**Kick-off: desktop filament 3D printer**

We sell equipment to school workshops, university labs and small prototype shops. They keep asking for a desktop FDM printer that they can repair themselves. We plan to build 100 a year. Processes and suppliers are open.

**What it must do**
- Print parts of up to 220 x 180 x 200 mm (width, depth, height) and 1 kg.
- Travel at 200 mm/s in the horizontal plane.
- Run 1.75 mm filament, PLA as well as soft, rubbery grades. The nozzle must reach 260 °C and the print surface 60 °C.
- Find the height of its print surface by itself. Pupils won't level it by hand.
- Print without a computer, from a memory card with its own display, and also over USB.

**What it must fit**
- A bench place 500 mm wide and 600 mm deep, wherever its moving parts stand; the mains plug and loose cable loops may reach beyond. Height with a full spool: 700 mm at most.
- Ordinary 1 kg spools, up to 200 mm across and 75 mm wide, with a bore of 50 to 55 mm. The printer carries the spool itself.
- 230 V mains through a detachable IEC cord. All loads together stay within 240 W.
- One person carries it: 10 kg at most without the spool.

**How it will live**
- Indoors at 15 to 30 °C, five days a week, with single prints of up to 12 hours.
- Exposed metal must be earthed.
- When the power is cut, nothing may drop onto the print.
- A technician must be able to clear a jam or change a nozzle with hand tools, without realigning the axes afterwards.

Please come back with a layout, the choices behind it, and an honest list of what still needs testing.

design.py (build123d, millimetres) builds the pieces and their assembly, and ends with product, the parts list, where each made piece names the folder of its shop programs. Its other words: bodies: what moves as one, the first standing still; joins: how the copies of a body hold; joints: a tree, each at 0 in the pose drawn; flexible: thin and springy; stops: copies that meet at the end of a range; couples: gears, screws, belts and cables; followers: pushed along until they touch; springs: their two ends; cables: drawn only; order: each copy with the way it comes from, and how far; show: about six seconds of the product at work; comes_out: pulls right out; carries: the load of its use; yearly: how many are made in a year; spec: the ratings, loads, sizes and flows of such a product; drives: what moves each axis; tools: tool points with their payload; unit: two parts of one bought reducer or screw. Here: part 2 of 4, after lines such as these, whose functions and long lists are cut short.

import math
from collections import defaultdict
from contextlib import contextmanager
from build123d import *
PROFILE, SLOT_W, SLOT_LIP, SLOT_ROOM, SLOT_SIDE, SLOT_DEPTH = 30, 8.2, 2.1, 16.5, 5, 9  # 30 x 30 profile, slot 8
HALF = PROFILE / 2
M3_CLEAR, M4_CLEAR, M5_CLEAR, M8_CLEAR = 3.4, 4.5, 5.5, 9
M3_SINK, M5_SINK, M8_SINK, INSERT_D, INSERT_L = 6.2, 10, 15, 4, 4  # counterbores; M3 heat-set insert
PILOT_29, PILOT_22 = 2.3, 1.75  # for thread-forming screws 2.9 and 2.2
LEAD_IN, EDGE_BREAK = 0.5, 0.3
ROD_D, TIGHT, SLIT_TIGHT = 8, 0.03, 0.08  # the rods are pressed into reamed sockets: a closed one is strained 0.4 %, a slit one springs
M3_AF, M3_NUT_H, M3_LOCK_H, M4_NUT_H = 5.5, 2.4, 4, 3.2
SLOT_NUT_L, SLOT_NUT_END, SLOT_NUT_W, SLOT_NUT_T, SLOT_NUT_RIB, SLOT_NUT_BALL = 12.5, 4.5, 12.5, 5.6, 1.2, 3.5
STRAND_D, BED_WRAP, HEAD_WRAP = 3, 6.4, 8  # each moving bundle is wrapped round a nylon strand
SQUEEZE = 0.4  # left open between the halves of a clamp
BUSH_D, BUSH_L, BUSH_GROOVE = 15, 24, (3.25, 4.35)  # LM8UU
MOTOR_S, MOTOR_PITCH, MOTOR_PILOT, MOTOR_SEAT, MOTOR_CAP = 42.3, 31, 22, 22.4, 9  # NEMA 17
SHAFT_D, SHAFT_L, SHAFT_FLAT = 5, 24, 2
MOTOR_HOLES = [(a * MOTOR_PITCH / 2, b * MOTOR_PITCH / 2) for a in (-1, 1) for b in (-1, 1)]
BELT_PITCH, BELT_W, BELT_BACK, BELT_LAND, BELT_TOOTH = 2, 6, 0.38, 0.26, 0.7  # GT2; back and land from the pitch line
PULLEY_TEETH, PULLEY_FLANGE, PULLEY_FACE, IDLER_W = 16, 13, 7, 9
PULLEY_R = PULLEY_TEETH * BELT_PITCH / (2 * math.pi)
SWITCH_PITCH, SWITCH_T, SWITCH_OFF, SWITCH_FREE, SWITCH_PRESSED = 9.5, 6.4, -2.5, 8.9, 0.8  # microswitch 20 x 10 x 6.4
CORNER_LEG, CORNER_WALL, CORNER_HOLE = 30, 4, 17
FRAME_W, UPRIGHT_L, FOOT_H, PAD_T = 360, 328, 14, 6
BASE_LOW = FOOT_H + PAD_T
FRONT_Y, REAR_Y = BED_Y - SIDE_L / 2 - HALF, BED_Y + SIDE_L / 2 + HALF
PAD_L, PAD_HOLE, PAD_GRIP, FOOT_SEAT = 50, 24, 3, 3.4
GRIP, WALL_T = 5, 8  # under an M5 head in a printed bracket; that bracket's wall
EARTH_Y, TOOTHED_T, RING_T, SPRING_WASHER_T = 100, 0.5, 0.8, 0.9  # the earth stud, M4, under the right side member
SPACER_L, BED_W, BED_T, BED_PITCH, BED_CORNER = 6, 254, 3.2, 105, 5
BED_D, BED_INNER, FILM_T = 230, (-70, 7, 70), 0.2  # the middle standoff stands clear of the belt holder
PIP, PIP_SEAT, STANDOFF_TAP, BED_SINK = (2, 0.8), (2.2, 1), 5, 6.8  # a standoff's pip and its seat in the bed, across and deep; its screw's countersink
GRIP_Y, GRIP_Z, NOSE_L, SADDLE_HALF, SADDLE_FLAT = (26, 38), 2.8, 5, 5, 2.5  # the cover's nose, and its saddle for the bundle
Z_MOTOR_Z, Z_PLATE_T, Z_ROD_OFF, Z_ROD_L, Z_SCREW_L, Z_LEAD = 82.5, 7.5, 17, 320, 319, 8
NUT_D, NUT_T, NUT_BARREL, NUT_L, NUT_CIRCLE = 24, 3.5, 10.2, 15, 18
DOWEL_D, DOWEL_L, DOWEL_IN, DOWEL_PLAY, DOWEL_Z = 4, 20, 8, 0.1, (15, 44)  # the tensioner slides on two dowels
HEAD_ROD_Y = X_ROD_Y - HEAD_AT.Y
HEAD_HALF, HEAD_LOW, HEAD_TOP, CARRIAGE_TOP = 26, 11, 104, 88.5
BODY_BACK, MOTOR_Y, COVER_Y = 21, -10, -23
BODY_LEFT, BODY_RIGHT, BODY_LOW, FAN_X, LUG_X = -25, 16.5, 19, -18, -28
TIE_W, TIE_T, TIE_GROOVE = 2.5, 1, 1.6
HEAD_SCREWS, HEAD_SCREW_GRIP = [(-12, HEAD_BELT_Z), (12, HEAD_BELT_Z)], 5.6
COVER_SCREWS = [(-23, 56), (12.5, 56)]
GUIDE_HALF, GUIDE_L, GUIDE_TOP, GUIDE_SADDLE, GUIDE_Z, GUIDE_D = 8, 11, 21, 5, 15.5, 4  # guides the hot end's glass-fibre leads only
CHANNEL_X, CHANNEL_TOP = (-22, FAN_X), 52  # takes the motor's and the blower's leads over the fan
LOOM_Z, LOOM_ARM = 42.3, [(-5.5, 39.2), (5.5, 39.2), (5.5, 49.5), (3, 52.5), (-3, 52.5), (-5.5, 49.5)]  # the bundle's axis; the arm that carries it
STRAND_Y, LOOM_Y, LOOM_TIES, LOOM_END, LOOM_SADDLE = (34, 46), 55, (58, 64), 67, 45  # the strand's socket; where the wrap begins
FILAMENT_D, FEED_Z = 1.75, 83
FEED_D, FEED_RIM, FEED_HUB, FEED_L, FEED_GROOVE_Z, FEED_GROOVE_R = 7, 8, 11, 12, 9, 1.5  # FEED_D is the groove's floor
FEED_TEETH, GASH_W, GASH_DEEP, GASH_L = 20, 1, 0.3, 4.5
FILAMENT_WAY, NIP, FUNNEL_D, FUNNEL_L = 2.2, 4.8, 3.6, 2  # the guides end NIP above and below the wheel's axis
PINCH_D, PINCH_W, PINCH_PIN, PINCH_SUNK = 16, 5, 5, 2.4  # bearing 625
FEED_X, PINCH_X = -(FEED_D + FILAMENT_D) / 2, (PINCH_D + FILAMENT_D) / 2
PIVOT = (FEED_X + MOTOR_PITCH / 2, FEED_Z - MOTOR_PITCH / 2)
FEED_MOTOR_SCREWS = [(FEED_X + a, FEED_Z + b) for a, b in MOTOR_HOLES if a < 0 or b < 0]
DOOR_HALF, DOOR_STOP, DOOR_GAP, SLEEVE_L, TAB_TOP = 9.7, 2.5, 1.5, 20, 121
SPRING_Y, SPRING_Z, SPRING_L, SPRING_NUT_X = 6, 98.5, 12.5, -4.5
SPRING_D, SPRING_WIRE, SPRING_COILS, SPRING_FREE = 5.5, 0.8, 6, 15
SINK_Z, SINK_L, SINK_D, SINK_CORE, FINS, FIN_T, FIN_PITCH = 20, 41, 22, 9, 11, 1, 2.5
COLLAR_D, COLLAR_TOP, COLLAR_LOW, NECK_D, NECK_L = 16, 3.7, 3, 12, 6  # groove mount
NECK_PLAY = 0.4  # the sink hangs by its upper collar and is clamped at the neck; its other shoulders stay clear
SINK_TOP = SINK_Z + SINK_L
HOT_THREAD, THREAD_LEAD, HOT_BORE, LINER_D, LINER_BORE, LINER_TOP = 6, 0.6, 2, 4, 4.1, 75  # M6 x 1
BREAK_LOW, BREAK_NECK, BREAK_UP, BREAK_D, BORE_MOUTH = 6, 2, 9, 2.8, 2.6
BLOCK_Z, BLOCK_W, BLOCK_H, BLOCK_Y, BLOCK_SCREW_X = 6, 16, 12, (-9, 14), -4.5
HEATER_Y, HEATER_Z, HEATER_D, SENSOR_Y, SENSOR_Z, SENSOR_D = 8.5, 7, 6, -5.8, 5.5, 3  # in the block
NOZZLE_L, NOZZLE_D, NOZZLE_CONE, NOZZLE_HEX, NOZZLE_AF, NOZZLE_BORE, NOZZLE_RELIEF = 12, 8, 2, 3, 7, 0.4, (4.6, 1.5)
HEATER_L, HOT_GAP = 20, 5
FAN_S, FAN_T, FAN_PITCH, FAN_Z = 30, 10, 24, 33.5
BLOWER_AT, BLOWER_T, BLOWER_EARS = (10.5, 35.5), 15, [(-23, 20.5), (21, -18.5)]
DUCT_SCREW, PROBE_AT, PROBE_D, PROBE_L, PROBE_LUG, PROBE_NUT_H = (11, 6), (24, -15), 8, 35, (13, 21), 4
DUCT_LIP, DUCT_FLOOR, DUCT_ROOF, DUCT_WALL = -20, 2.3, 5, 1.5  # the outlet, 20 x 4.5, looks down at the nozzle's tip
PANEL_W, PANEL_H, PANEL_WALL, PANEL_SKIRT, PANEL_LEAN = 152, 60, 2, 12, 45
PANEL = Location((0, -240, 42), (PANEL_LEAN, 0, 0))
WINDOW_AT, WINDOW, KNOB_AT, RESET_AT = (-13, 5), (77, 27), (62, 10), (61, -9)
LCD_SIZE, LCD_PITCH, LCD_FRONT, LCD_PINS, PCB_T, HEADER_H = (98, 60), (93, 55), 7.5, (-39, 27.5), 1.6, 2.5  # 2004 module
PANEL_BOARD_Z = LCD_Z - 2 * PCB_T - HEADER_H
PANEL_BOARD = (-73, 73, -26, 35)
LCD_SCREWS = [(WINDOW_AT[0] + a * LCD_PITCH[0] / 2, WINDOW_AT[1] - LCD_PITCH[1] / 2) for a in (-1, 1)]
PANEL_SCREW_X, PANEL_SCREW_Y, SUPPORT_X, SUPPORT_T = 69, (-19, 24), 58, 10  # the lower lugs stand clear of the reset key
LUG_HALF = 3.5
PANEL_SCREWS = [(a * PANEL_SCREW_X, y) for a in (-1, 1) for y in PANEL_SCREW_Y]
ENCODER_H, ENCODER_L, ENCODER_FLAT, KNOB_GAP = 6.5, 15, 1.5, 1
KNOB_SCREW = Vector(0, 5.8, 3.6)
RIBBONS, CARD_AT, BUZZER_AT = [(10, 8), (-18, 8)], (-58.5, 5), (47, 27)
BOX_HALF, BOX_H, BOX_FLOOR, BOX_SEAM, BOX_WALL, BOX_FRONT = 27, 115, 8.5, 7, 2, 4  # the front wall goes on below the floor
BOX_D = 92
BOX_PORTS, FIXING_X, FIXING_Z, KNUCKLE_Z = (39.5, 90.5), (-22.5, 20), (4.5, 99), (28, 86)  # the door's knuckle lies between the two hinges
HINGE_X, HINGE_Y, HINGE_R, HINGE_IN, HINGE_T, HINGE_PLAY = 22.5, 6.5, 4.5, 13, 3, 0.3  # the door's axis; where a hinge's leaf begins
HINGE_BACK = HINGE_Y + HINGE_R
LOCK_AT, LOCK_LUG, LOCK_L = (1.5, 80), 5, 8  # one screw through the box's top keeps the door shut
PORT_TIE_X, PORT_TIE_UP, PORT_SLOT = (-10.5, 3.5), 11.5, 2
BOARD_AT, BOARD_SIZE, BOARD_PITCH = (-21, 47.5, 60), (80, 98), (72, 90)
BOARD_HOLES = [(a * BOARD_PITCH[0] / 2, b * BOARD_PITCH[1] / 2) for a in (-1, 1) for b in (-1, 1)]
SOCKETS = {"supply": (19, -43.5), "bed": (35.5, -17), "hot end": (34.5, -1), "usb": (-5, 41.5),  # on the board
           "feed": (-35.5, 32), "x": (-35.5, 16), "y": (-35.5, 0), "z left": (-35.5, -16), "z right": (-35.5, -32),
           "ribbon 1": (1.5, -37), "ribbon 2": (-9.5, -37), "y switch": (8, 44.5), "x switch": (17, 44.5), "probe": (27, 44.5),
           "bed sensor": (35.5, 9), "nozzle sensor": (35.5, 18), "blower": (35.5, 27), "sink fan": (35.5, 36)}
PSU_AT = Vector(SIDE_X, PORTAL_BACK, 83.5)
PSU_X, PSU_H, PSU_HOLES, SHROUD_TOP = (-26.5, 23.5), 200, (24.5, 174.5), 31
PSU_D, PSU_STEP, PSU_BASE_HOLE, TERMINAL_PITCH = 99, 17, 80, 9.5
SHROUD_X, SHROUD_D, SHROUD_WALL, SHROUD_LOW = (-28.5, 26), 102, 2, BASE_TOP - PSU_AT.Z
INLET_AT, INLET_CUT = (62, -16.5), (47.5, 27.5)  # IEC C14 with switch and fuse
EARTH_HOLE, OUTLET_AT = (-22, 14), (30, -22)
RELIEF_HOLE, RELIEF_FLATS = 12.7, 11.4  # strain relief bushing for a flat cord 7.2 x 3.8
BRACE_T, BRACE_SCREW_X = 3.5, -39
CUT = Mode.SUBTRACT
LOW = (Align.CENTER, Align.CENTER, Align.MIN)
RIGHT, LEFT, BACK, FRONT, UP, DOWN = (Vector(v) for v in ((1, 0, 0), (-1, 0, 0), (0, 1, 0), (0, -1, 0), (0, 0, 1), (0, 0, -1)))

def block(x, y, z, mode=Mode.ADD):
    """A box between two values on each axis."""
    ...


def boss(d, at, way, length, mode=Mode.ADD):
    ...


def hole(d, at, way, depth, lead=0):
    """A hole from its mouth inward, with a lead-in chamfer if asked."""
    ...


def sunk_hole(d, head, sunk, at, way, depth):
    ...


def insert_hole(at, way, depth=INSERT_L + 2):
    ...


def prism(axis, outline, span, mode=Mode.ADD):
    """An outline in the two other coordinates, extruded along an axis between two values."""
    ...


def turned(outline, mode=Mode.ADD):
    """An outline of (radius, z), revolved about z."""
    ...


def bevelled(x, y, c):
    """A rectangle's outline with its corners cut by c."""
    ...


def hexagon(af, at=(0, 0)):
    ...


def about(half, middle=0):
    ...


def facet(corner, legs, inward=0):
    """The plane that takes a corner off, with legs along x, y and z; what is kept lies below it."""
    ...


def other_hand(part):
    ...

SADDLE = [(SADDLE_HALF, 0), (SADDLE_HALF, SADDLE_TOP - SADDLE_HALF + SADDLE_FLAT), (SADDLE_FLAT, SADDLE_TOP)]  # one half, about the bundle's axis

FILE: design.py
def hot_end_room():
    """The pocket that body and cover share: the sink's neck, its fins, the way of the air, and room over the block."""
    neck, collar, fins = SINK_TOP - COLLAR_TOP, COLLAR_D / 2 + 0.1, SINK_D / 2 + 0.7
    turned([(0, 0), (fins, 0), (fins, neck - NECK_L - COLLAR_LOW - 1), (collar, neck - NECK_L - COLLAR_LOW - 1), (collar, neck - NECK_L + NECK_PLAY), (NECK_D / 2, neck - NECK_L + NECK_PLAY),
            (NECK_D / 2, neck), (collar, neck), (collar, SINK_TOP + NECK_PLAY), (0, SINK_TOP + NECK_PLAY)], CUT)
    hole(26, (FAN_X, 0, FAN_Z), RIGHT, 8.5)  # opens right into the fins' pocket
    block((FAN_X, BODY_RIGHT), about(8.5), about(11.5, FAN_Z), CUT)
    wall, top = -BLOCK_W / 2 - 3, BLOCK_Z + BLOCK_H  # the left wall carries the fan's screws, and lies in its air
    prism("y", [(wall - 2, 0), (BODY_RIGHT, 0), (BODY_RIGHT, top + HOT_GAP), (wall, top + HOT_GAP), (wall, top + 2), (wall - 2, top)], (BLOCK_Y[0] - HOT_GAP, BODY_BACK), CUT)
    for a, b in ((a, b) for a in (-1, 1) for b in (-1, 1)):
        hole(PILOT_29, (FAN_X, a * FAN_PITCH / 2, FAN_Z + b * FAN_PITCH / 2), RIGHT, 7)


HEAD_WAIST = [(FAN_X, BODY_LOW - 1), (BODY_RIGHT, BODY_LOW - 1), (BODY_RIGHT, SINK_TOP), (LUG_X + 2, SINK_TOP), (LUG_X, SINK_TOP - 2),
              (LUG_X, 49.5), (CHANNEL_X[0], 49.5), *[(x, CHANNEL_TOP) for x in CHANNEL_X]]


def make_extruder_body():
    with BuildPart() as body:
        prism("y", HEAD_WAIST, (0, BODY_BACK))
        prism("y", [(BODY_LEFT, SINK_TOP), (5.5, SINK_TOP), (5.5, PIVOT[1] + 6), (DOOR_STOP, FEED_Z - NIP), (DOOR_STOP, HEAD_TOP), (BODY_LEFT + 2, HEAD_TOP), (BODY_LEFT, HEAD_TOP - 2)], (MOTOR_Y, BODY_BACK))
        block((DOOR_STOP, BODY_RIGHT), (MOTOR_Y + SLEEVE_L, BODY_BACK), (SINK_TOP, PIVOT[1] + 6))  # the door's lug
        hot_end_room()
        hole(MOTOR_SEAT, (FEED_X, MOTOR_Y, FEED_Z), BACK, 2.3)
        hole(FEED_HUB + 0.8, (FEED_X, MOTOR_Y, FEED_Z), BACK, SHAFT_L + 0.6)
        block((FEED_X, DOOR_STOP), (MOTOR_Y, MOTOR_Y + SHAFT_L + 0.6), about(NIP, FEED_Z), CUT)
        hole(PINCH_D + 0.6, (PINCH_X - DOOR_GAP / 2, -PINCH_W / 2 - 0.5, FEED_Z), BACK, PINCH_W + 1)  # room for the pinch roller when the door closes on nothing
        hole(FILAMENT_WAY, (0, 0, HEAD_TOP), DOWN, HEAD_TOP - SINK_TOP, 0.6)
        with Locations(Plane((0, 0, FEED_Z - NIP), z_dir=DOWN)):  # catches a curled end as it leaves the wheel
            Cone(FUNNEL_D / 2, FILAMENT_WAY / 2, FUNNEL_L, align=LOW, mode=CUT)
        hole(LINER_BORE, (0, 0, SINK_TOP), UP, LINER_TOP - SINK_TOP)
        block(about(LINER_BORE / 2), (MOTOR_Y, 0), (SINK_TOP, LINER_TOP), CUT)  # the liner comes in from the front
        prism("y", hexagon(11, (-8, 95)), (BODY_BACK - 5, BODY_BACK), CUT)
        for x, z in FEED_MOTOR_SCREWS:
            sunk_hole(M3_CLEAR, M3_SINK, 5, (x, BODY_BACK, z), FRONT, BODY_BACK - MOTOR_Y)
        for a in (-1, 1):
            hole(M3_CLEAR, (DOOR_STOP, a * SPRING_Y, SPRING_Z), LEFT, 16)
            block((SPRING_NUT_X - 2.7, SPRING_NUT_X), about(2.85, a * SPRING_Y), (SPRING_Z - 3.3, HEAD_TOP), CUT)  # nut trap
        for x, z in HEAD_SCREWS:
            insert_hole((x, BODY_BACK, z), FRONT)
        for x, z in COVER_SCREWS:
            insert_hole((x, 0, z), BACK, 7)
    return body.part


BLOWER_SCREWS = [(BLOWER_AT[0] + x, BLOWER_AT[1] + z) for x, z in BLOWER_EARS]


def make_extruder_cover():
    with BuildPart() as cover:
        prism("y", HEAD_WAIST, (COVER_Y, 0))
        prism("z", [(BODY_RIGHT, COVER_Y), (36, COVER_Y), (36, PROBE_AT[1] + 2), (PROBE_AT[0] + 4, PROBE_AT[1] + 7.5), (BODY_RIGHT, PROBE_AT[1] + 7.5)], PROBE_LUG)
        block((DUCT_SCREW[0] - 4, DUCT_SCREW[0] + 3), (COVER_Y, COVER_Y + 9), (DUCT_SCREW[1] - 4, BODY_LOW))  # leg for the duct
        hot_end_room()
        block((LUG_X, BODY_RIGHT), (-SQUEEZE, 0), (FAN_Z, SINK_TOP), CUT)  # so that the screws clamp the sink's neck
        hole(PROBE_D + 0.3, (*PROBE_AT, PROBE_LUG[1]), DOWN, PROBE_LUG[1] - PROBE_LUG[0])
        hole(PILOT_29, (DUCT_SCREW[0], COVER_Y, DUCT_SCREW[1]), BACK, 8)
        for x, z in COVER_SCREWS:
            sunk_hole(M3_CLEAR, M3_SINK, 3.2, (x, COVER_Y, z), BACK, -COVER_Y)
        for x, z in BLOWER_SCREWS:
            insert_hole((x, COVER_Y, z), BACK)
    return cover.part


def make_idler_door():
    low, back, face = PIVOT[1] - 5, BODY_RIGHT, DOOR_STOP + DOOR_GAP
    with BuildPart() as door:
        prism("y", [(back, low + 2), (back - 2, low), (8.5, low), (6.3, low + 2.5), (6.3, FEED_Z - 8), (face, FEED_Z - 3), (face, HEAD_TOP), (back, HEAD_TOP)], about(DOOR_HALF))
        block((back - 7, back), about(5.5), (HEAD_TOP, TAB_TOP - 5.5))  # finger tab
        boss(11, (back, 0, TAB_TOP - 5.5), LEFT, 7)
        block((0, back), about(PINCH_W / 2 + 0.5), about(PINCH_D / 2 + 0.8, FEED_Z), CUT)
        for a in (-1, 1):
            boss(8, (PINCH_X, a * PINCH_W / 2, FEED_Z), (0, a, 0), 1)  # bears on the inner ring only
            with BuildSketch(Plane.YZ):
                with Locations((a * SPRING_Y, SPRING_Z)):
                    SlotOverall(4.4, M3_CLEAR + 0.2, rotation=90)
            extrude(amount=back, mode=CUT)
        hole(MOTOR_PILOT + 1.5, (FEED_X, MOTOR_Y, FEED_Z), BACK, 2.5)
        sunk_hole(3, M3_SINK, PINCH_SUNK, (PINCH_X, DOOR_HALF, FEED_Z), FRONT, DOOR_HALF)
        hole(PILOT_29, (PINCH_X, 0, FEED_Z), FRONT, DOOR_HALF)
        hole(6.3, (PIVOT[0], -DOOR_HALF, PIVOT[1]), BACK, 2 * DOOR_HALF, 0.3)
    return door.part


def make_fan_duct():
    """Turns the blower's air toward the nozzle's tip: its floor ends short, and its roof slopes down."""
    front, left, right, mouth, t = COVER_Y - BLOWER_T, -20, 17, BLOCK_Y[0] - HOT_GAP, DUCT_WALL
    with BuildPart() as air:
        prism("x", [(front + t, HEAD_LOW), (front + t, 5), (front + t + 3, DUCT_FLOOR), (DUCT_LIP, DUCT_FLOOR), (DUCT_LIP, 0), (mouth, 0), (mouth, DUCT_ROOF),
                    (mouth - 1.2, DUCT_ROOF), (COVER_Y - t, HEAD_LOW - t), (COVER_Y - t, HEAD_LOW)], (left, right))
        prism("z", [(-15, front), (2.5, front), (2.5, COVER_Y - t), (5.2, DUCT_LIP), (5.2, mouth), (-12, mouth), (-15, DUCT_LIP)], (0, HEAD_LOW), Mode.INTERSECT)
    with BuildPart() as duct:
        prism("x", [(front, HEAD_LOW), (front, 1.8), (front + 0.8, 1), (mouth, 1), (mouth, 6), (COVER_Y, HEAD_LOW)], (left, DUCT_SCREW[0] - 4.3))
        prism("x", [(front, HEAD_LOW), (front, 1.8), (front + 0.8, 1), (COVER_Y, 1), (COVER_Y, HEAD_LOW)], (DUCT_SCREW[0] - 4.3, right))
        prism("z", [(left, front), (left + 4, front), (left, front + 4)], (0, HEAD_LOW), CUT)
        prism("y", [(left, 1), (left + 2, 1), (left, 3)], (front, mouth), CUT)
        add(air.part, mode=CUT)
        sunk_hole(3.2, M3_SINK, BLOWER_T - 6, (DUCT_SCREW[0], front, DUCT_SCREW[1]), BACK, BLOWER_T)
    return duct.part


GUARD_L = 8
GUARD = [(5.5, 0), (8.5, 1.2), (9.8, 3), (9.8, 4), (8.3, 5.5), (8.3, GUARD_L)]


def make_probe_guard():
    """From its underside; it is screwed onto the probe, M8 x 1, and jams against the lower nut."""
    with BuildPart() as guard:
        turned([(PROBE_D / 2, 0), *GUARD, (PROBE_D / 2, GUARD_L)])
    return guard.part


def make_feed_wheel():
    """From the hub's end; a round groove across its teeth centres the filament."""
    with BuildPart() as wheel:
        turned([(SHAFT_D / 2, 0), (FEED_HUB / 2 - 0.3, 0), (FEED_HUB / 2, 0.3), (FEED_HUB / 2, FEED_L / 2), (FEED_RIM / 2, FEED_L / 2), (FEED_RIM / 2, FEED_L), (SHAFT_D / 2, FEED_L)])
        with Locations((0, 0, FEED_GROOVE_Z)):
            Torus(FEED_D / 2 + FEED_GROOVE_R, FEED_GROOVE_R, mode=CUT)
        with BuildSketch(Plane.XY.offset(FEED_L)):
            with PolarLocations(FEED_D / 2 - GASH_DEEP + GASH_W, FEED_TEETH, 180 / FEED_TEETH):
                SlotOverall(2 * GASH_W, GASH_W)
        extrude(amount=-GASH_L, mode=CUT)
        hole(3, (0, 0, FEED_L / 4), BACK, FEED_HUB)  # M3
    return wheel.part


SINK_GROOVES = [(FIN_T + k * FIN_PITCH, (k + 1) * FIN_PITCH) for k in range(FINS - 1)]
SINK_NECK = (SINK_L - COLLAR_TOP - NECK_L, SINK_L - COLLAR_TOP)
SINK_WAIST = (FIN_T + (FINS - 1) * FIN_PITCH, SINK_NECK[0] - COLLAR_LOW)
SINK_DRILLED = BREAK_UP + 3


def make_heat_sink():
    with BuildPart() as sink:
        Cylinder(COLLAR_D / 2, SINK_L, align=LOW)
        Cylinder(SINK_D / 2, SINK_WAIST[0], align=LOW)
        for d, (a, b) in [(NECK_D, SINK_NECK), (SINK_CORE, SINK_WAIST), *[(SINK_CORE, groove) for groove in SINK_GROOVES]]:
            turned([(d / 2, a), (SINK_D, a), (SINK_D, b), (d / 2, b)], CUT)
        hole(LINER_BORE, (0, 0, 0), UP, SINK_L)
        hole(HOT_THREAD - 1, (0, 0, 0), UP, SINK_DRILLED)
        hole(HOT_THREAD, (0, 0, 0), UP, BREAK_UP)
    return sink.part


BREAK_L = BREAK_LOW + BREAK_NECK + BREAK_UP


def make_heat_break():
    r, neck, lead = HOT_THREAD / 2, BREAK_LOW + BREAK_NECK, (BORE_MOUTH - HOT_BORE) / 2 * math.tan(math.radians(30))
    with BuildPart() as throat:
        turned([(HOT_BORE / 2, 0), (r - THREAD_LEAD, 0), (r, THREAD_LEAD), (r, BREAK_LOW), (BREAK_D / 2, BREAK_LOW), (BREAK_D / 2, neck), (r, neck),
                (r, BREAK_L - THREAD_LEAD), (r - THREAD_LEAD, BREAK_L), (BORE_MOUTH / 2, BREAK_L), (HOT_BORE / 2, BREAK_L - lead)])
    return throat.part


def make_heater_block():
    with BuildPart() as heater:
        block(about(BLOCK_W / 2), BLOCK_Y, (0, BLOCK_H))
        hole(HOT_THREAD, (0, 0, 0), UP, BLOCK_H)
        for y, z, d in ((HEATER_Y, HEATER_Z, HEATER_D), (SENSOR_Y, SENSOR_Z, SENSOR_D)):
            hole(d, (-BLOCK_W / 2, y, z), RIGHT, BLOCK_W)
            hole(3, (BLOCK_SCREW_X, y, 0), UP, z)  # M3
    return heater.part


NOZZLE_TIP, NOZZLE_FLOOR = 1, 1.4  # the flat round the orifice; where the melt chamber's full bore ends


def make_nozzle():
    r, seat, relief = HOT_THREAD / 2, NOZZLE_CONE + NOZZLE_HEX, NOZZLE_RELIEF[0] / 2
    point = NOZZLE_FLOOR - (HOT_BORE - NOZZLE_BORE) / 2 / math.tan(math.radians(59))
    with BuildPart() as nozzle:
        turned([(NOZZLE_BORE / 2, 0), (NOZZLE_TIP / 2, 0), (NOZZLE_TIP / 2 + NOZZLE_CONE, NOZZLE_CONE), (NOZZLE_D / 2, NOZZLE_CONE), (NOZZLE_D / 2, seat), (relief, seat), (relief, seat + NOZZLE_RELIEF[1]),
                (r, seat + NOZZLE_RELIEF[1]), (r, NOZZLE_L - THREAD_LEAD), (r - THREAD_LEAD, NOZZLE_L), (HOT_BORE / 2, NOZZLE_L), (HOT_BORE / 2, NOZZLE_FLOOR), (NOZZLE_BORE / 2, point)])
        prism("z", hexagon(NOZZLE_AF), (0, NOZZLE_L), Mode.INTERSECT)
    return nozzle.part


def tube(outer, inner, length):
    with BuildPart() as piece:
        Cylinder(outer / 2, length, align=LOW)
        Cylinder(inner / 2, length, align=LOW, mode=CUT)
    return piece.part


def make_door_spring():
    return tube(SPRING_D, SPRING_D - 2 * SPRING_WIRE, SPRING_L)


# ================================================================ display
def make_display_cover():
    w, h, t, deep = PANEL_W / 2, PANEL_H / 2, PANEL_WALL, PANEL_BOARD_Z
    rx, ry = RESET_AT
    with BuildPart() as cover:
        prism("x", [(h, 0), (2 - h, 0), (-h, -2), (-h, -PANEL_SKIRT), (-h - deep - PANEL_SKIRT, deep), (h + 10, deep), (h + 10, -10)], about(w))
        prism("x", [(h - 0.8, -t), (t - h + 1, -t), (t - h, -t - 1), (t - h, deep), (h + 8, deep), (h + 8, -10.8)], about(w - t), CUT)
        block(about(w - t), (-h, t - h), (deep, -PANEL_SKIRT - 0.8), CUT)  # the skirt ends blunt
        for x, y in PANEL_SCREWS:
            block((math.copysign(PANEL_SCREW_X - LUG_HALF, x), math.copysign(w - t, x)), about(LUG_HALF, y), (deep + PCB_T, -t))
            hole(PILOT_29, (x, y, deep + PCB_T), UP, 10.5)
        block(about(WINDOW[0] / 2, WINDOW_AT[0]), about(WINDOW[1] / 2, WINDOW_AT[1]), (-t, 0), CUT)
        block(about(43.5, WINDOW_AT[0]), about(0.4, 22.5), (-0.4, 0), CUT)  # a fine line over the window, and a pit at each end
        for a in (-1, 1):
            hole(1.5, (WINDOW_AT[0] + a * 47.5, 24, 0), DOWN, 0.4)
        hole(8, (*KNOB_AT, 0), DOWN, t)
        for k in range(6):  # sound holes
            block(about(0.5, 55 + 2 * k), (h - 6, h - 2), (-t, 0), CUT)
        with BuildSketch():  # the reset key is a tongue of the face
            with BuildLine():
                Polyline((rx - 18, ry + 11), (rx - 18, ry + 6), (rx - 6, ry - 5.5), (rx + 7, ry - 5.5), (rx + 7, ry + 1.5), (rx + 2, ry + 6.5), (rx - 11, ry + 6.5), (rx - 14.5, ry + 11))
                offset(amount=0.45, kind=Kind.INTERSECTION)
            make_face()
        extrude(amount=-t, mode=CUT)
        boss(4, (rx, ry, -t), DOWN, -t - deep - PCB_T - 4.9)  # ends 0.6 over the button
    return cover.part


def make_knob():
    """From its underside."""
    with BuildPart() as knob:
        turned([(0, 0), (9.5, 0), (9.5, 1), (6, 4), (5.5, 8), (4.5, 9), (0, 9)])
        with BuildSketch(Plane.XY.rotated((0, 0, 190))):  # the wing
            Polygon((0, -2.5), (17, -1.5), (17, 1.5), (0, 2.5), align=None)
        extrude(amount=6)
        with BuildSketch():  # D shaft 6
            Circle(3.1)
            with Locations((0, ENCODER_FLAT + 1.6)):
                Rectangle(6, 3, mode=CUT)
        extrude(amount=PANEL_BOARD_Z + PCB_T + ENCODER_H + ENCODER_L - KNOB_GAP, mode=CUT)
        hole(INSERT_D, (0, 0, KNOB_SCREW.Z), BACK, 10)  # the set screw bears on the flat
    return knob.part


def make_display_support_right():
    """From the middle of the front member's underside; its jaws are screwed to that member from below and from above."""
    at = lambda y, z: ((PANEL * Pos(0, y, PANEL_BOARD_Z + z)).position - Vector(0, FRONT_Y, BASE_LOW))
    yz = lambda y, z=0: (at(y, z).Y, at(y, z).Z)
    low, high, out = PANEL_SCREW_Y[0] - LUG_HALF, PANEL_SCREW_Y[1] + LUG_HALF, at(0, 1) - at(0, 0)
    face = [yz(high), yz(high - 2 * LUG_HALF), yz(high - 2 * LUG_HALF, -3.2), yz(low + 2 * LUG_HALF, -3.2), yz(low + 2 * LUG_HALF), yz(low)]  # it clears the pins behind the board
    with BuildPart() as support:
        prism("x", [(10, -GRIP), (10, 0), (-HALF, 0), (-HALF, PROFILE - 1), (yz(high)[0] + 2, PROFILE - 1), *face, yz(low, -GRIP), (-45, -GRIP)], about(SUPPORT_T / 2, SUPPORT_X))
        for y in PANEL_SCREW_Y:
            prism("x", [yz(y - LUG_HALF), yz(y + LUG_HALF), yz(y + LUG_HALF, -GRIP), yz(y - LUG_HALF, -GRIP)], (SUPPORT_X, PANEL_SCREW_X + LUG_HALF))
            hole(3.2, at(y, 0) + RIGHT * PANEL_SCREW_X, -out, GRIP)
        hole(6.6, at(LCD_SCREWS[0][1], 0) + LEFT * LCD_SCREWS[0][0], -out, 2.8)  # room for the display's nut
        block((0, PANEL_W), (yz(low)[0] + 1, HALF), (-GRIP - 2.5, yz(high)[1] - 1), Mode.INTERSECT)  # blunts its points
        prism("x", [(10, PROFILE), (10, PROFILE + GRIP), (-HALF - 3, PROFILE + GRIP), (-HALF - 9, PROFILE - 1), (-HALF, PROFILE - 1), (-HALF, PROFILE)], about(SUPPORT_T / 2, SUPPORT_X))
        hole(M5_CLEAR, (SUPPORT_X, 0, -GRIP), UP, PROFILE + 2 * GRIP)
    return support.part


def make_display_support_left():
    return other_hand(make_display_support_right())


LCD_PIN_AT = [(LCD_PINS[0] + 2.54 * k, LCD_PINS[1]) for k in range(16)]
ENCODER_PINS, ENCODER_LUG = [(-2.5, -7.5), (0, -7.5), (2.5, -7.5), (-2.5, 7), (2.5, 7)], 5.6


def make_panel_board():
    with BuildPart() as board:
        block(PANEL_BOARD[:2], PANEL_BOARD[2:], (0, PCB_T))
        with Locations(*PANEL_SCREWS):
            Hole(1.6)
        with Locations(*LCD_SCREWS):
            Hole(1.35)
        with Locations(*[(WINDOW_AT[0] + x, WINDOW_AT[1] + y) for x, y in LCD_PIN_AT], *[(KNOB_AT[0] + x, KNOB_AT[1] + y) for x, y in ENCODER_PINS]):
            Hole(0.5)
        with Locations(*[(KNOB_AT[0] + a * ENCODER_LUG, KNOB_AT[1]) for a in (-1, 1)]):
            Hole(1.3)
        with Locations((CARD_AT[0] + 9.5, CARD_AT[1] + 9.5)):  # the card socket's peg
            Hole(0.8)
    return board.part


# ================================================================ controller
def box_shell():
    """Box and door as one, before they are parted."""
    w, t = BOX_HALF, BOX_WALL
    with BuildPart() as room:
        block(about(w - t), (BOX_FRONT, BOX_D - t), (BOX_FLOOR + t, BOX_H - t))
        for a in (-1, 1):
            split(bisect_by=facet((a * w, BOX_D, BOX_H), (-a * 11, -11, -14), t), keep=Keep.BOTTOM)
    with BuildPart() as shell:
        block(about(w), (0, BOX_D), (BOX_FLOOR, BOX_H))
        for a in (-1, 1):
            split(bisect_by=facet((a * w, BOX_D, BOX_H), (-a * 11, -11, -14)), keep=Keep.BOTTOM)
        add(room.part, mode=CUT)
        with BuildSketch(Plane.YZ):  # vents
            with Locations(BOARD_AT[1:]):
                with GridLocations(20, 7, 3, 11):
                    Rectangle(16, 3)
        extrude(amount=w, both=True, mode=CUT)
    return shell.part

def make_controller_box():
    shell, w, tab = box_shell(), BOX_HALF, HINGE_T + INSERT_L
    (bx, by, bz), (low, high), edge = BOARD_AT, KNUCKLE_Z, w - BOX_WALL - HINGE_PLAY
    with BuildPart() as box:
        add(shell)
        block(about(w), (0, BOX_FRONT), (0, BOX_FLOOR))
        prism("z", [(HINGE_IN, 0), (w, 0), (w, BOX_D), (BOX_SEAM, BOX_D), (BOX_SEAM, HINGE_BACK), (HINGE_IN, HINGE_BACK)], (0, BOX_H), CUT)
        block((HINGE_IN, HINGE_X - HINGE_PLAY), (0, BOX_FRONT), (low + HINGE_PLAY, high - HINGE_PLAY))  # shields the knuckle
        hole(2 * (HINGE_R + HINGE_PLAY), (HINGE_X, HINGE_Y, low), UP, high - low)
        for z in ((0, low - DOWEL_IN - HINGE_PLAY), (high + DOWEL_IN + HINGE_PLAY, BOX_H)):  # a tab behind each hinge's leaf
            prism("z", [(BOX_SEAM - INSERT_L, HINGE_T), (edge, HINGE_T), (edge, tab), (BOX_SEAM, tab)], z)
        for z in FIXING_Z:
            insert_hole((FIXING_X[1], HINGE_T, z), BACK, INSERT_L)
            hole(3, (FIXING_X[0], 0, z), BACK, BOX_FRONT)
        prism("z", [(-w, 0), (5.5 - w, 0), (4 - w, 1.5), (-w, 1.5)], (39, 75), CUT)
        for u, v in BOARD_HOLES:
            boss(7.5, (BOX_WALL - w, by + u, bz + v), RIGHT, bx + w - BOX_WALL)
            insert_hole((bx, by + u, bz + v), LEFT, 5)
        for z in BOX_PORTS:
            hole(M5_CLEAR, (0, 0, z), BACK, BOX_FRONT)
            prism("y", [(BOX_SEAM, z - 7), (-5, z - 7), (-9, z), (-5, z + 7), (3, z + 7), (6, z), (BOX_SEAM, z - 1)], (BOX_D - BOX_WALL, BOX_D), CUT)  # for a cable loop
            for x in PORT_TIE_X:  # for its tie
                block(about(PORT_SLOT / 2, x), (BOX_D - BOX_WALL, BOX_D), about(1.8, z + PORT_TIE_UP), CUT)
        block((-14, BOX_SEAM), (34, BOX_D - 12), (BOX_FLOOR, BOX_FLOOR + BOX_WALL), CUT)  # the fixed cables come in from below
        usb = by + SOCKETS["usb"][0]  # a gabled opening prints without support
        prism("z", [(bx + 0.5, usb - 7), (bx + 13, usb - 7), (bx + 19, usb), (bx + 13, usb + 7), (bx + 0.5, usb + 7)], (BOX_H - BOX_WALL, BOX_H), CUT)
        hole(M3_CLEAR, (*LOCK_AT, BOX_H), DOWN, BOX_WALL)
    return box.part


def make_controller_door():
    """Swings on the hinges' dowels; its lug reaches under the box's top and takes the lock screw."""
    shell, w, (low, high), under = box_shell(), BOX_HALF, KNUCKLE_Z, BOX_H - BOX_WALL
    with BuildPart() as door:
        add(shell)
        block((BOX_SEAM, w), (HINGE_BACK + HINGE_PLAY, BOX_D), (0, BOX_H), Mode.INTERSECT)
        boss(2 * HINGE_R, (HINGE_X, HINGE_Y, low), UP, high - low - 2 * HINGE_PLAY)
        prism("z", [(HINGE_X, HINGE_Y), (w, HINGE_Y), (w, HINGE_BACK + 4), (w - BOX_WALL, HINGE_BACK + 4), (HINGE_X - 1, HINGE_BACK - 1)], (low, high - 2 * HINGE_PLAY))
        for z, way in ((low, UP), (high - 2 * HINGE_PLAY, DOWN)):
            hole(DOWEL_D + HINGE_PLAY, (HINGE_X, HINGE_Y, z), way, DOWEL_L - DOWEL_IN + 1, LEAD_IN)
        tip, root = LOCK_AT[0] - LOCK_LUG, BOX_SEAM + 4
        prism("y", [(tip, under - 1), (tip + 1, under), (root + INSERT_L, under), (root, under - INSERT_L), (tip, under - INSERT_L)], about(LOCK_LUG, LOCK_AT[1]))
        insert_hole((*LOCK_AT, under), DOWN, INSERT_L)
    return door.part


HINGE_SEATS = {"Lower": ((HINGE_X, HINGE_Y, KNUCKLE_Z[0]), DOWN), "Upper": ((HINGE_X, HINGE_Y, KNUCKLE_Z[1]), UP)}


def door_hinge(near, far, screw):
    """From the height near, at the knuckle, to far. Its leaf is screwed to the box's tab, and the box's edge keeps it upright."""
    w, way = BOX_HALF, UP * math.copysign(1, far - near)
    with BuildPart() as leaf:
        block((HINGE_IN, w), (0, HINGE_T), (near, far))
        block((HINGE_X - HINGE_R, w), (0, HINGE_Y), (near, far))
        boss(2 * HINGE_R, (HINGE_X, HINGE_Y, near), way, abs(far - near))
        block((HINGE_IN, w - BOX_WALL), (HINGE_T, HINGE_BACK), (near + way.Z * DOWEL_IN, far), CUT)
        hole(DOWEL_D - TIGHT, (HINGE_X, HINGE_Y, near), way, DOWEL_IN, 0.3)
        hole(M3_CLEAR, (FIXING_X[1], 0, screw), BACK, HINGE_T)
    return leaf.part


def make_lower_hinge():
    return door_hinge(KNUCKLE_Z[0], 0, FIXING_Z[0])


def make_upper_hinge():
    return door_hinge(KNUCKLE_Z[1], BOX_H, FIXING_Z[1])


def make_controller_board():
    with BuildPart() as board:
        Box(*BOARD_SIZE, PCB_T, align=LOW)
        with Locations(*BOARD_HOLES):
            Hole(1.6)
    return board.part


# ================================================================ supply
def make_supply_cover():
    (left, right), t, low = SHROUD_X, SHROUD_WALL, SHROUD_LOW
    corners = [((x, SHROUD_D, z), (a * 5, -2.5, b * 8)) for x, a in ((left, 1), (right, -1)) for z, b in ((low, 1), (SHROUD_TOP, -1))]
    with BuildPart() as cover:
        block(SHROUD_X, (0, SHROUD_D), (low, SHROUD_TOP))
        for corner, legs in corners:
            split(bisect_by=facet(corner, legs), keep=Keep.BOTTOM)
        block((left + t, right - t), (t, PSU_D), (low + t, SHROUD_TOP), CUT)
        block((left + t, right - t), (0, t), (PSU_STEP - 0.2, SHROUD_TOP), CUT)
        block((left + t, left + t + 2.3), (0, t), (-0.2, SHROUD_TOP), CUT)  # the supply's base plate
        block((right - t, right), about(INLET_CUT[0] / 2, INLET_AT[0]), about(INLET_CUT[1] / 2, INLET_AT[1]), CUT)
        hole(M4_CLEAR, (0, SHROUD_D, PSU_HOLES[0]), FRONT, SHROUD_D - PSU_D)
        hole(M4_CLEAR, (left, PSU_BASE_HOLE, PSU_HOLES[0]), RIGHT, t)
        with BuildSketch(Plane.YZ.offset(left)):  # for the 12 V cable's bushing
            with Locations(OUTLET_AT):
                Circle(RELIEF_HOLE / 2)
                Rectangle(RELIEF_HOLE, RELIEF_FLATS, mode=Mode.INTERSECT)
        extrude(amount=t, mode=CUT)
        prism("x", [(0, low), (t, low), (0, low + t)], SHROUD_X, CUT)
        hole(3, (*EARTH_HOLE, low), UP, t)  # for the frame's earth lead
    return cover.part


def make_supply_bracket():
    """In the supply's coordinates: it braces supply and upright against the rear member."""
    right, low, rear = SHROUD_X[0], SHROUD_LOW, REAR_Y + HALF - PSU_AT.Y
    with BuildPart() as bracket:
        prism("x", [(PSU_BASE_HOLE - 10, low), (rear, low), (rear, SHROUD_TOP - 3), (rear - 3, SHROUD_TOP), (PSU_BASE_HOLE - 10, SHROUD_TOP)], (right - BRACE_T, right))
        prism("y", [(right, low), (right - 18, low), (right - 18, low + 7), (right - BRACE_T, low + 21.5), (right, low + 21.5)], (rear - 12, rear))
        prism("z", [(right, rear), (right, rear + 1), (right - 4, rear + GRIP), (right - 17, rear + GRIP), (right - 21, rear + 1), (right - 21, rear)], (low - PROFILE, low))
        prism("z", [(right, rear), (right, rear + 1), (right - 4, rear + GRIP), (right - 15, rear + GRIP), (right - 18, rear + 2), (right - 18, rear)], (low, low + 7))
        block((right - 21, right), (rear, rear + GRIP), (low - 3.5, low))  # ledge
        prism("y", [(right - BRACE_T, SHROUD_TOP), (right - 1.2, SHROUD_TOP), (right - BRACE_T, SHROUD_TOP - 2.3)], (0, rear), CUT)
        hole(M4_CLEAR, (right, PSU_BASE_HOLE, PSU_HOLES[0]), LEFT, BRACE_T)
        hole(M5_CLEAR, (BRACE_SCREW_X, rear, low - HALF), BACK, GRIP)
    return bracket.part


# ================================================================ bought parts
SCREW_HEADS = {"ISO4762": {2.5: (4.5, 2.5, 2), 3: (5.5, 3, 2.5), 4: (7, 4, 3), 5: (8.5, 5, 4)},  # across, high, key
               "ISO7380": {3: (5.7, 1.65, 2), 4: (7.6, 2.2, 2.5), 5: (9.5, 2.75, 3), 8: (14, 4.4, 5)},
               "ISO4017": {3: (5.5, 2, 5.5)}, "ISO10642": {3: (6.72, 1.86, 2)}, "ISO4026": {3: (3, 2, 1.5)}, "TAPPING": {2.2: (4.2, 1.8, 1.3), 2.9: (5.5, 2.4, 2)}}


def screw_size(name):
    kind, size = name.split()
    return kind, *(float(v) for v in size.lstrip("M").split("x"))


def make_screw(name):
    kind, d, length = screw_size(name)
    (across, high, key), r = SCREW_HEADS[kind][d], d / 2
    tip = [(0, -length), (0.1 * d, -length), (r, 0.8 * d - length)] if kind == "TAPPING" else [(0, -length), (0.38 * d, -length), (r, 0.12 * d - length)]
    head = {"ISO4762": [(r, 0), (across / 2, 0), (across / 2, 0.9 * high), (across / 2 - 0.1 * high, high), (0, high)],
            "ISO10642": [(r, -high), (across / 2, 0), (0, 0)], "ISO4026": [(r, 0), (0, 0)], "ISO4017": [(r, 0), (0, 0)]}.get(kind, [(r, 0), (across / 2, 0), (across / 2, 0.2 * high), (0.41 * across, 0.62 * high), (0.25 * across, high), (0, high)])
    with BuildPart() as screw:
        turned(tip + head)
        if kind == "ISO4017":
            prism("z", hexagon(key), (0, high))
        else:
            prism("z", hexagon(key), (head[-1][1], head[-1][1] - 0.55 * high), CUT)
    return screw.part


def make_nut(d, af, high, collar=0):
    with BuildPart() as nut:
        prism("z", hexagon(af), (0, high))
        if collar:
            boss(af - 0.4, (0, 0, high), UP, collar)
        hole(d, (0, 0, 0), UP, high + collar)
    return nut.part


def make_insert():
    with BuildPart() as insert:
        boss(INSERT_D, (0, 0, 0), DOWN, INSERT_L)
        hole(3, (0, 0, 0), DOWN, INSERT_L)
    return insert.part


def make_slot_nut():
    """Its shoulders lie on z = 0, under the slot's lips; its ball presses on the slot's floor."""
    half = [(SLOT_W / 2 - 0.2, SLOT_NUT_RIB), (SLOT_W / 2 - 0.2, 0), (SLOT_NUT_W / 2, 0), (SLOT_NUT_W / 2, 2.4 - SLOT_NUT_T), (SLOT_NUT_W / 2 - 2.4, -SLOT_NUT_T)]
    far, r = SLOT_NUT_L - SLOT_NUT_END, SLOT_NUT_BALL / 2
    with BuildPart() as nut:
        prism("x", half + [(-y, z) for y, z in half[::-1]], (-SLOT_NUT_END, far))
        with Locations((far - r - 0.6, 0, SLOT_LIP - SLOT_DEPTH + r)):
            Sphere(r)
        hole(5, (0, 0, SLOT_NUT_RIB), DOWN, SLOT_DEPTH)
    return nut.part


def make_bed_standoff():
    with BuildPart() as standoff:
        prism("z", hexagon(M3_AF), (0, SPACER_L))
        boss(PIP[0], (0, 0, SPACER_L), UP, PIP[1])
        hole(3, (0, 0, 0), UP, STANDOFF_TAP)
    return standoff.part


def make_bed_thermostat():
    """From the bed's underside; its two tags are soldered into the heater's track."""
    with BuildPart() as thermostat:
        block(about(10), about(5.5), (-5, 0))
        block(about(14), about(2), (-0.4, 0))
    return thermostat.part


def make_dowel():
    with BuildPart() as dowel:
        Cylinder(DOWEL_D / 2, DOWEL_L, align=LOW)
        chamfer(dowel.edges().filter_by(GeomType.CIRCLE), 0.4)
    return dowel.part


def make_toothed_washer():
    with BuildPart() as washer:
        with BuildSketch():
            Circle(4)
            Circle(2.15, mode=CUT)
            with PolarLocations(4, 11):
                Rectangle(1.8, 0.4, mode=CUT)
        extrude(amount=TOOTHED_T)
    return washer.part


LINER_L = LINER_TOP - SINK_Z - BREAK_UP


def make_liner():
    with BuildPart() as liner:
        Cylinder(LINER_D / 2, LINER_L, align=LOW)
        hole(HOT_BORE, (0, 0, LINER_L), DOWN, LINER_L, (BORE_MOUTH - HOT_BORE) / 2)
    return liner.part


def make_corner_bracket():
    leg, t = CORNER_LEG, CORNER_WALL
    with BuildPart() as bracket:
        prism("y", [(0, 0), (leg, 0), (leg, t), (t, leg), (0, leg)], about(14))
        block((t, leg), about(11), (t, leg), CUT)
        hole(M5_CLEAR, (CORNER_HOLE, 0, 0), UP, t)
        hole(M5_CLEAR, (0, 0, CORNER_HOLE), RIGHT, t)
    return bracket.part


def make_foot():
    with BuildPart() as foot:
        turned([(2.65, 0), (12.2, 0), (11.5, 1 - FOOT_H), (10.5, -FOOT_H), (5.5, -FOOT_H), (5.5, -FOOT_SEAT), (2.65, -FOOT_SEAT)])
    return foot.part


def make_bush():
    r, groove = BUSH_D / 2, BUSH_GROOVE
    half = [(ROD_D / 2 + 0.02, 0.4), (6.1, 0.4), (6.1, 0), (r - 0.3, 0), (r, 0.3), (r, groove[0]), (r - 0.35, groove[0]), (r - 0.35, groove[1]), (r, groove[1])]
    with BuildPart() as bush:
        turned(half + [(x, BUSH_L - z) for x, z in half[::-1]])
    return bush.part


def make_motor_caps(length, bore=SHAFT_D, rear_boss=0):
    with BuildPart() as caps:
        for top in (0, MOTOR_CAP - length):
            prism("z", bevelled(about(MOTOR_S / 2), about(MOTOR_S / 2), 1.8), (top, top - MOTOR_CAP))
        boss(MOTOR_PILOT, (0, 0, 0), UP, 2)
        if rear_boss:
            boss(MOTOR_PILOT, (0, 0, -length), DOWN, rear_boss)
        hole(bore + 0.2, (0, 0, 2), DOWN, MOTOR_CAP + 1)
        for x, y in MOTOR_HOLES:
            hole(3, (x, y, 0), DOWN, 4.5)
            hole(3.4, (x, y, -length), UP, 3)
    return caps.part


def make_motor_stator(length):
    with BuildPart() as stator:
        prism("z", bevelled(about(MOTOR_S / 2 - 0.3), about(MOTOR_S / 2 - 0.3), 5.5), (-MOTOR_CAP, MOTOR_CAP - length))
    return stator.part


def make_motor_shaft():
    with BuildPart() as shaft:
        turned([(0, -7.8), (SHAFT_D / 2, -7.8), (SHAFT_D / 2, SHAFT_L - 0.3), (SHAFT_D / 2 - 0.3, SHAFT_L), (0, SHAFT_L)])
        block(about(SHAFT_D), (SHAFT_FLAT, SHAFT_D), (SHAFT_L - 18, SHAFT_L), CUT)
    return shaft.part


def make_motor_lead():
    with BuildPart() as lead:
        turned([(0, 0), (1.4, 0), (1.4, 4), (2.1, 4.5), (2.1, 7), (1.5, 7.5), (1.5, 10), (2.2, 10.5), (2.2, 12), (0, 12)])
    return lead.part


def make_lead_screw():
    with BuildPart() as screw:
        turned([(0, -7.8), (ROD_D / 2, -7.8), (ROD_D / 2, Z_SCREW_L - 1), (ROD_D / 2 - 1, Z_SCREW_L), (0, Z_SCREW_L)])
    return screw.part


def make_lead_nut():
    with BuildPart() as nut:
        turned([(ROD_D / 2, NUT_T), (NUT_D / 2, NUT_T), (NUT_D / 2, 0), (NUT_BARREL / 2, 0), (NUT_BARREL / 2, NUT_T - NUT_L), (ROD_D / 2, NUT_T - NUT_L)])
        with PolarLocations(NUT_CIRCLE / 2, 4, 45):
            Hole(1.65)
    return nut.part


def toothed_rim(middle):
    r = PULLEY_R - BELT_LAND
    with BuildSketch() as rim:
        Circle(r)
        with PolarLocations(r, PULLEY_TEETH, 180 / PULLEY_TEETH):
            Polygon((0.3, 0.7), (-0.75, 0.42), (-0.75, -0.42), (0.3, -0.7), align=None, mode=CUT)
    return Pos(0, 0, middle) * rim.sketch


PULLEY_HUB = 6
PULLEY_MID = PULLEY_HUB + 1 + PULLEY_FACE / 2


def make_pulley():
    rim = toothed_rim(PULLEY_MID)
    with BuildPart() as pulley:
        extrude(rim, amount=PULLEY_FACE / 2, both=True)
        boss(PULLEY_FLANGE, (0, 0, 0), UP, PULLEY_HUB + 1)
        boss(PULLEY_FLANGE, (0, 0, PULLEY_MID + PULLEY_FACE / 2), UP, 1)
        hole(SHAFT_D, (0, 0, 0), UP, 15)
        for way in (RIGHT, BACK):
            hole(3, (0, 0, PULLEY_HUB / 2), way, PULLEY_FLANGE)
    return pulley.part


def make_idler_wheel():
    rim = toothed_rim(0)
    with BuildPart() as wheel:
        extrude(rim, amount=PULLEY_FACE / 2, both=True)
        for way in (UP, DOWN):
            boss(PULLEY_FLANGE, way * PULLEY_FACE / 2, way, 0.7)
        hole(5.06, (0, 0, -IDLER_W / 2), UP, IDLER_W)
    return wheel.part


def make_belt(centres):
    """Round a pulley at the origin and one at x = centres."""
    r, arc = PULLEY_R, math.pi * PULLEY_R

    def point(s, h):
        flip, s = divmod(s, centres + arc)
        x, y = (s, r + h) if s < centres else (centres + (r + h) * math.sin((s - centres) / r), (r + h) * math.cos((s - centres) / r))
        return (centres - x, -y, 0) if flip else (x, y, 0)

    tooth = [(-0.55, 0), (-0.28, BELT_TOOTH), (0.28, BELT_TOOTH), (0.55, 0)]
    inside = [point((k + 0.5) * BELT_PITCH + u, -BELT_LAND - h) for k in range(round(2 * centres / BELT_PITCH) + PULLEY_TEETH) for u, h in tooth]
    with BuildSketch() as back:
        with Locations((centres / 2, 0)):
            SlotCenterToCenter(centres, 2 * (r + BELT_BACK))
    with BuildPart() as belt:
        extrude(Pos(0, 0, -BELT_W / 2) * Face(back.wire(), [Wire.make_polygon(inside)]), amount=BELT_W, dir=UP)
    return belt.part


def make_print_film():
    with BuildPart() as film:
        prism("z", bevelled(about(BED_W / 2), about(BED_D / 2), BED_CORNER), (0, FILM_T))
    return film.part


def make_tie():
    """Round a bush whose axis is x, and through the carriage in front of it."""
    r, front = BUSH_D / 2, BODY_BACK + TIE_GROOVE - HEAD_ROD_Y
    with BuildPart() as tie:
        with BuildSketch(Plane.YZ):
            for grow, mode in ((TIE_T, Mode.ADD), (0, CUT)):
                with BuildLine():
                    Polyline((0, r + grow), (front - grow, r + grow), (front - grow, -r - grow), (0, -r - grow))
                    ThreePointArc((0, -r - grow), (r + grow, 0), (0, r + grow))
                make_face(mode=mode)
        extrude(amount=TIE_W / 2, both=True)
        block(about(2.2), (r + 0.2, r + 3.6), about(2.2))  # the lock lies behind the bush, where it passes under the Z top brackets
    return tie.part


def tie_round(outline, lock):
    """A cable tie drawn tight round an outline; its lock sits on the far side, at lock."""
    with BuildPart() as tie:
        with BuildSketch(Plane.XY.offset(-TIE_W / 2)):
            inside = Polygon(*outline, align=None)
            offset(amount=TIE_T)
            add(inside, mode=CUT)
        extrude(amount=TIE_W)
        block(about(2.2, lock[0]), (lock[1] + 0.2, lock[1] + 3.6), about(2.2))
    return tie.part


def make_guide_tie():
    """Round the guide's saddle and the hot end's leads, whose axis is z."""
    top = GUIDE_TOP - GUIDE_Z
    return tie_round([(-GUIDE_HALF, 0), (-1.5, -1.2), (1.5, -1.2), (GUIDE_HALF, 0), (GUIDE_HALF, top), (-GUIDE_HALF, top)], (0, top))


def make_head_tie():
    """Round the arm's saddle and the wrapped bundle, whose axis is z."""
    r, roof = HEAD_WRAP / 2, [(x, z - LOOM_Z) for x, z in LOOM_ARM[2:]]
    half = [(0.4 * r, -r), (r, -0.4 * r), (roof[0][0], LOOM_SADDLE - LOOM_Z)]
    return tie_round(half + roof + [(-x, z) for x, z in half[::-1]], (0, roof[1][1]))


def make_bed_tie():
    """Round the cover's saddle and the bed's bundle, whose axis is z; x is upward, and the lock lies at the side."""
    half = [(0.2 * BED_WRAP, -BED_WRAP / 2), *SADDLE]
    return tie_round([(z, x) for x, z in half + [(-x, z) for x, z in half[::-1]]][::-1], (1, SADDLE_HALF))


def make_port_tie(d, x, side):
    """Through the box's two slots, and round a bundle of d that lies on the wall at x; its legs stand straight as far as side."""
    left, right = PORT_TIE_X[0] + PORT_SLOT / 2, PORT_TIE_X[1] - PORT_SLOT / 2
    return tie_round([(left, -BOX_WALL), (right, -BOX_WALL), (right, side), (x + 0.22 * d, d), (x - 0.22 * d, d), (left, side)], (x, d))


def make_switch_case():
    with BuildPart() as case:
        prism("z", bevelled(about(9.9), (-2.9, 7.3), 0.4), (0, SWITCH_T))
        for x in (-8, 0.8, 8):
            block(about(0.25, x), (-2.9, -9.3), about(1.6, SWITCH_T / 2))
        for a in (-1, 1):
            hole(2.35, (a * SWITCH_PITCH / 2, 0, 0), UP, SWITCH_T)
        hole(2.1, (SWITCH_OFF, 7.3, SWITCH_T / 2), FRONT, 2.2)
    return case.part


def make_switch_plunger():
    with BuildPart() as plunger:
        boss(2, (SWITCH_OFF, SWITCH_FREE, SWITCH_T / 2), FRONT, 2.8)
    return plunger.part


def make_fan_frame():
    with BuildPart() as frame:
        with BuildSketch():
            RectangleRounded(FAN_S, FAN_S, 2.5)
            Circle(13.8, mode=CUT)
            with GridLocations(FAN_PITCH, FAN_PITCH, 2, 2):
                Circle(1.6, mode=CUT)
        extrude(amount=FAN_T)
        with BuildSketch():
            Circle(8)
            with PolarLocations(10.8, 3, -90):
                Rectangle(7, 2.5)
        extrude(amount=1.8)
    return frame.part


def make_fan_rotor():
    with BuildPart() as rotor:
        boss(16, (0, 0, 2.2), UP, 7.3)
        with PolarLocations(10, 7):
            with Locations(Location((0, 0, 5.9), (45, 0, 0))):
                Box(5.6, 8, 0.7)
    return rotor.part


def scroll(wall):
    """The blower's outline, moved inward by wall; its outlet is at the lower left."""
    spiral = [(-112, 22.5), (-60, 23), (0, 23.8), (45, 24.4), (90, 25.2), (135, 26), (180, 27)]
    points = [((r - wall) * math.cos(math.radians(a)), (r - wall) * math.sin(math.radians(a))) for a, r in spiral]
    low = HEAD_LOW - BLOWER_AT[1]
    with BuildSketch() as plan:
        with BuildLine():
            Spline(*points)
            Polyline(points[-1], (points[-1][0], low), (points[0][0], low), points[0])
        make_face()
    return plan.sketch


def make_blower_case():
    outside, inside, face = scroll(0), scroll(1.2), scroll(1.6)
    with BuildPart() as case:
        extrude(outside, amount=BLOWER_T - 0.5, dir=UP)
        extrude(face, amount=BLOWER_T, dir=UP)  # stands inside a rim
        for x, y in BLOWER_EARS:
            boss(8, (x, y, 0), UP, BLOWER_T)
            boss(7, (0.88 * x, 0.88 * y, 0), UP, BLOWER_T)
        extrude(Pos(0, 0, 1.2) * inside, amount=BLOWER_T - 2.4, dir=UP, mode=CUT)
        hole(31.5, (0, 0, BLOWER_T), DOWN, 1.2)
        block(about(1.2, -15), (14, 22), (BLOWER_T - 0.4, BLOWER_T), CUT)  # the leads' recess
        for x, y in BLOWER_EARS:
            hole(M3_CLEAR, (x, y, 0), UP, BLOWER_T)
    return case.part


def make_blower_wheel():
    with BuildPart() as wheel:
        turned([(0, 1.6), (19.5, 1.6), (19.5, 2.6), (11.5, 2.6), (11.5, 11), (10, 12.5), (0, 12.5)])
        with BuildSketch(Plane.XY.offset(2.6)):
            with PolarLocations(16.3, 24):
                Rectangle(6, 0.7, rotation=25)
        extrude(amount=10.5)
    return wheel.part


def make_probe():
    with BuildPart() as probe:
        turned([(0, 0), (PROBE_D / 2 - 0.4, 0), (PROBE_D / 2, 0.4), (PROBE_D / 2, PROBE_L), (2, PROBE_L), (1.5, PROBE_L + 3), (0, PROBE_L + 3)])
    return probe.part


def make_rod(d, length):
    with BuildPart() as rod:
        Cylinder(d / 2, length, align=LOW)
    return rod.part


TERMINALS = {name: 14 + k * TERMINAL_PITCH for k, name in enumerate(("live", "neutral", "earth", "minus", "minus 2", "plus", "plus 2"))}
TERMINAL_AT = (PSU_X[0] + 16, 8)


def make_supply():
    left, right = PSU_X
    with BuildPart() as supply:
        block(PSU_X, (0, PSU_D), (PSU_STEP, PSU_H))
        chamfer(supply.edges().filter_by(Axis.Y).group_by(Axis.Z)[-1], 1.5)
        block((left, left + 2), (0, PSU_D), (0, PSU_STEP))
        for y in ((0, 0.4), (PSU_D - 0.4, PSU_D)):  # seam of base plate and hood
            block((left + 2, left + 2.4), y, (PSU_STEP, PSU_H), CUT)
        block((left, TERMINAL_AT[0] - 2), (8, 77), (1, PSU_STEP))
        for y in TERMINALS.values():
            boss(6.5, (TERMINAL_AT[0], y, TERMINAL_AT[1]), LEFT, 2)
        for y, way in ((0, BACK), (PSU_D, FRONT)):
            for z in PSU_HOLES[:1 if y else 2]:
                hole(4, (0, y, z), way, 5.5)
        for z in (PSU_HOLES[0], 143.5):  # the case's own screws lie in these
            hole(10, (-12.5, 0, z), BACK, 0.8)
        hole(4, (left, PSU_BASE_HOLE, PSU_HOLES[0]), RIGHT, 5.5)
        with BuildSketch(Plane.YZ.offset(right)):  # vents
            with Locations((PSU_D / 2, 115)):
                with GridLocations(28, 9, 3, 16):
                    Rectangle(22, 4)
        extrude(amount=-2, mode=CUT)
    return supply.part


INLET_TABS, INLET_DEEP, ROCKER_Y = {"live": (-4, 17.5), "neutral": (4, 17.5), "earth": (0, -11.5)}, 32, 14


def make_inlet():
    with BuildPart() as inlet:
        with BuildSketch():
            RectangleRounded(31, 51.5, 2)
        extrude(amount=3)
        with BuildSketch():
            RectangleRounded(INLET_CUT[1] - 0.4, INLET_CUT[0] - 0.4, 2.3)
        extrude(amount=-24)
        prism("z", [(-12.3, -21.8), (12.3, -21.8), (12.3, -10.2), (7.3, -5.2), (-7.3, -5.2), (-12.3, -10.2)], (3, -13.5), CUT)
        for x, y in ((-7, -15.5), (7, -15.5), (0, -11.5)):
            block(about(1, x), about(2, y), (-14, 1.5))
        for x, y in INLET_TABS.values():
            block(about(0.4, x), about(2.4, y), (-24, -INLET_DEEP))
        block(about(9.6), about(6.5, ROCKER_Y), (3, -6), CUT)
        block(about(3.5), (-3.7, -1.7), (3, 1.5), CUT)  # notch of the fuse drawer
        for a in (-1, 1):
            prism("y", [(a * 13.25, -2.1), (a * 14.45, -2.1), (a * 13.25, -9)], about(4))
    return inlet.part


def make_rocker():
    with BuildPart() as rocker:
        prism("y", [(-9.2, 1.8), (-0.3, 1.8), (8.2, 4.5), (8.6, -1.7), (-7.6, -4.2)], about(6.3))
    return rocker.part


def make_strain_relief():
    """Closed, as fitted; its head stands on z = 0."""
    r, panel, tail, head = RELIEF_HOLE / 2, 2.5, 9.9, 6.6
    with BuildPart() as bushing:
        turned([(0, 0), (r - 0.1, 0), (r - 0.1, -panel), (r + 0.5, -panel), (r - 0.9, -tail), (0, -tail)])
        block(about(RELIEF_HOLE), about(RELIEF_FLATS / 2 - 0.1), about(tail), Mode.INTERSECT)
        with BuildSketch():
            Circle(r + 1.5)
            Rectangle(2 * RELIEF_HOLE, RELIEF_FLATS + 2.4, mode=Mode.INTERSECT)
        extrude(amount=head)
        with BuildSketch():
            SlotOverall(7.2, 3.8)
        extrude(amount=tail, both=True, mode=CUT)
        block(about(RELIEF_HOLE), about(0.15), (-tail, 0), CUT)  # between its halves
    return bushing.part


def make_ring_terminal():
    with BuildPart() as ring:
        boss(8, (0, 0, 0), UP, RING_T)
        block(about(1.5), (0, 8), (0, RING_T))
        boss(4, (0, 7, 2), BACK, 8)
        hole(4.3, (0, 0, 0), UP, RING_T)
    return ring.part
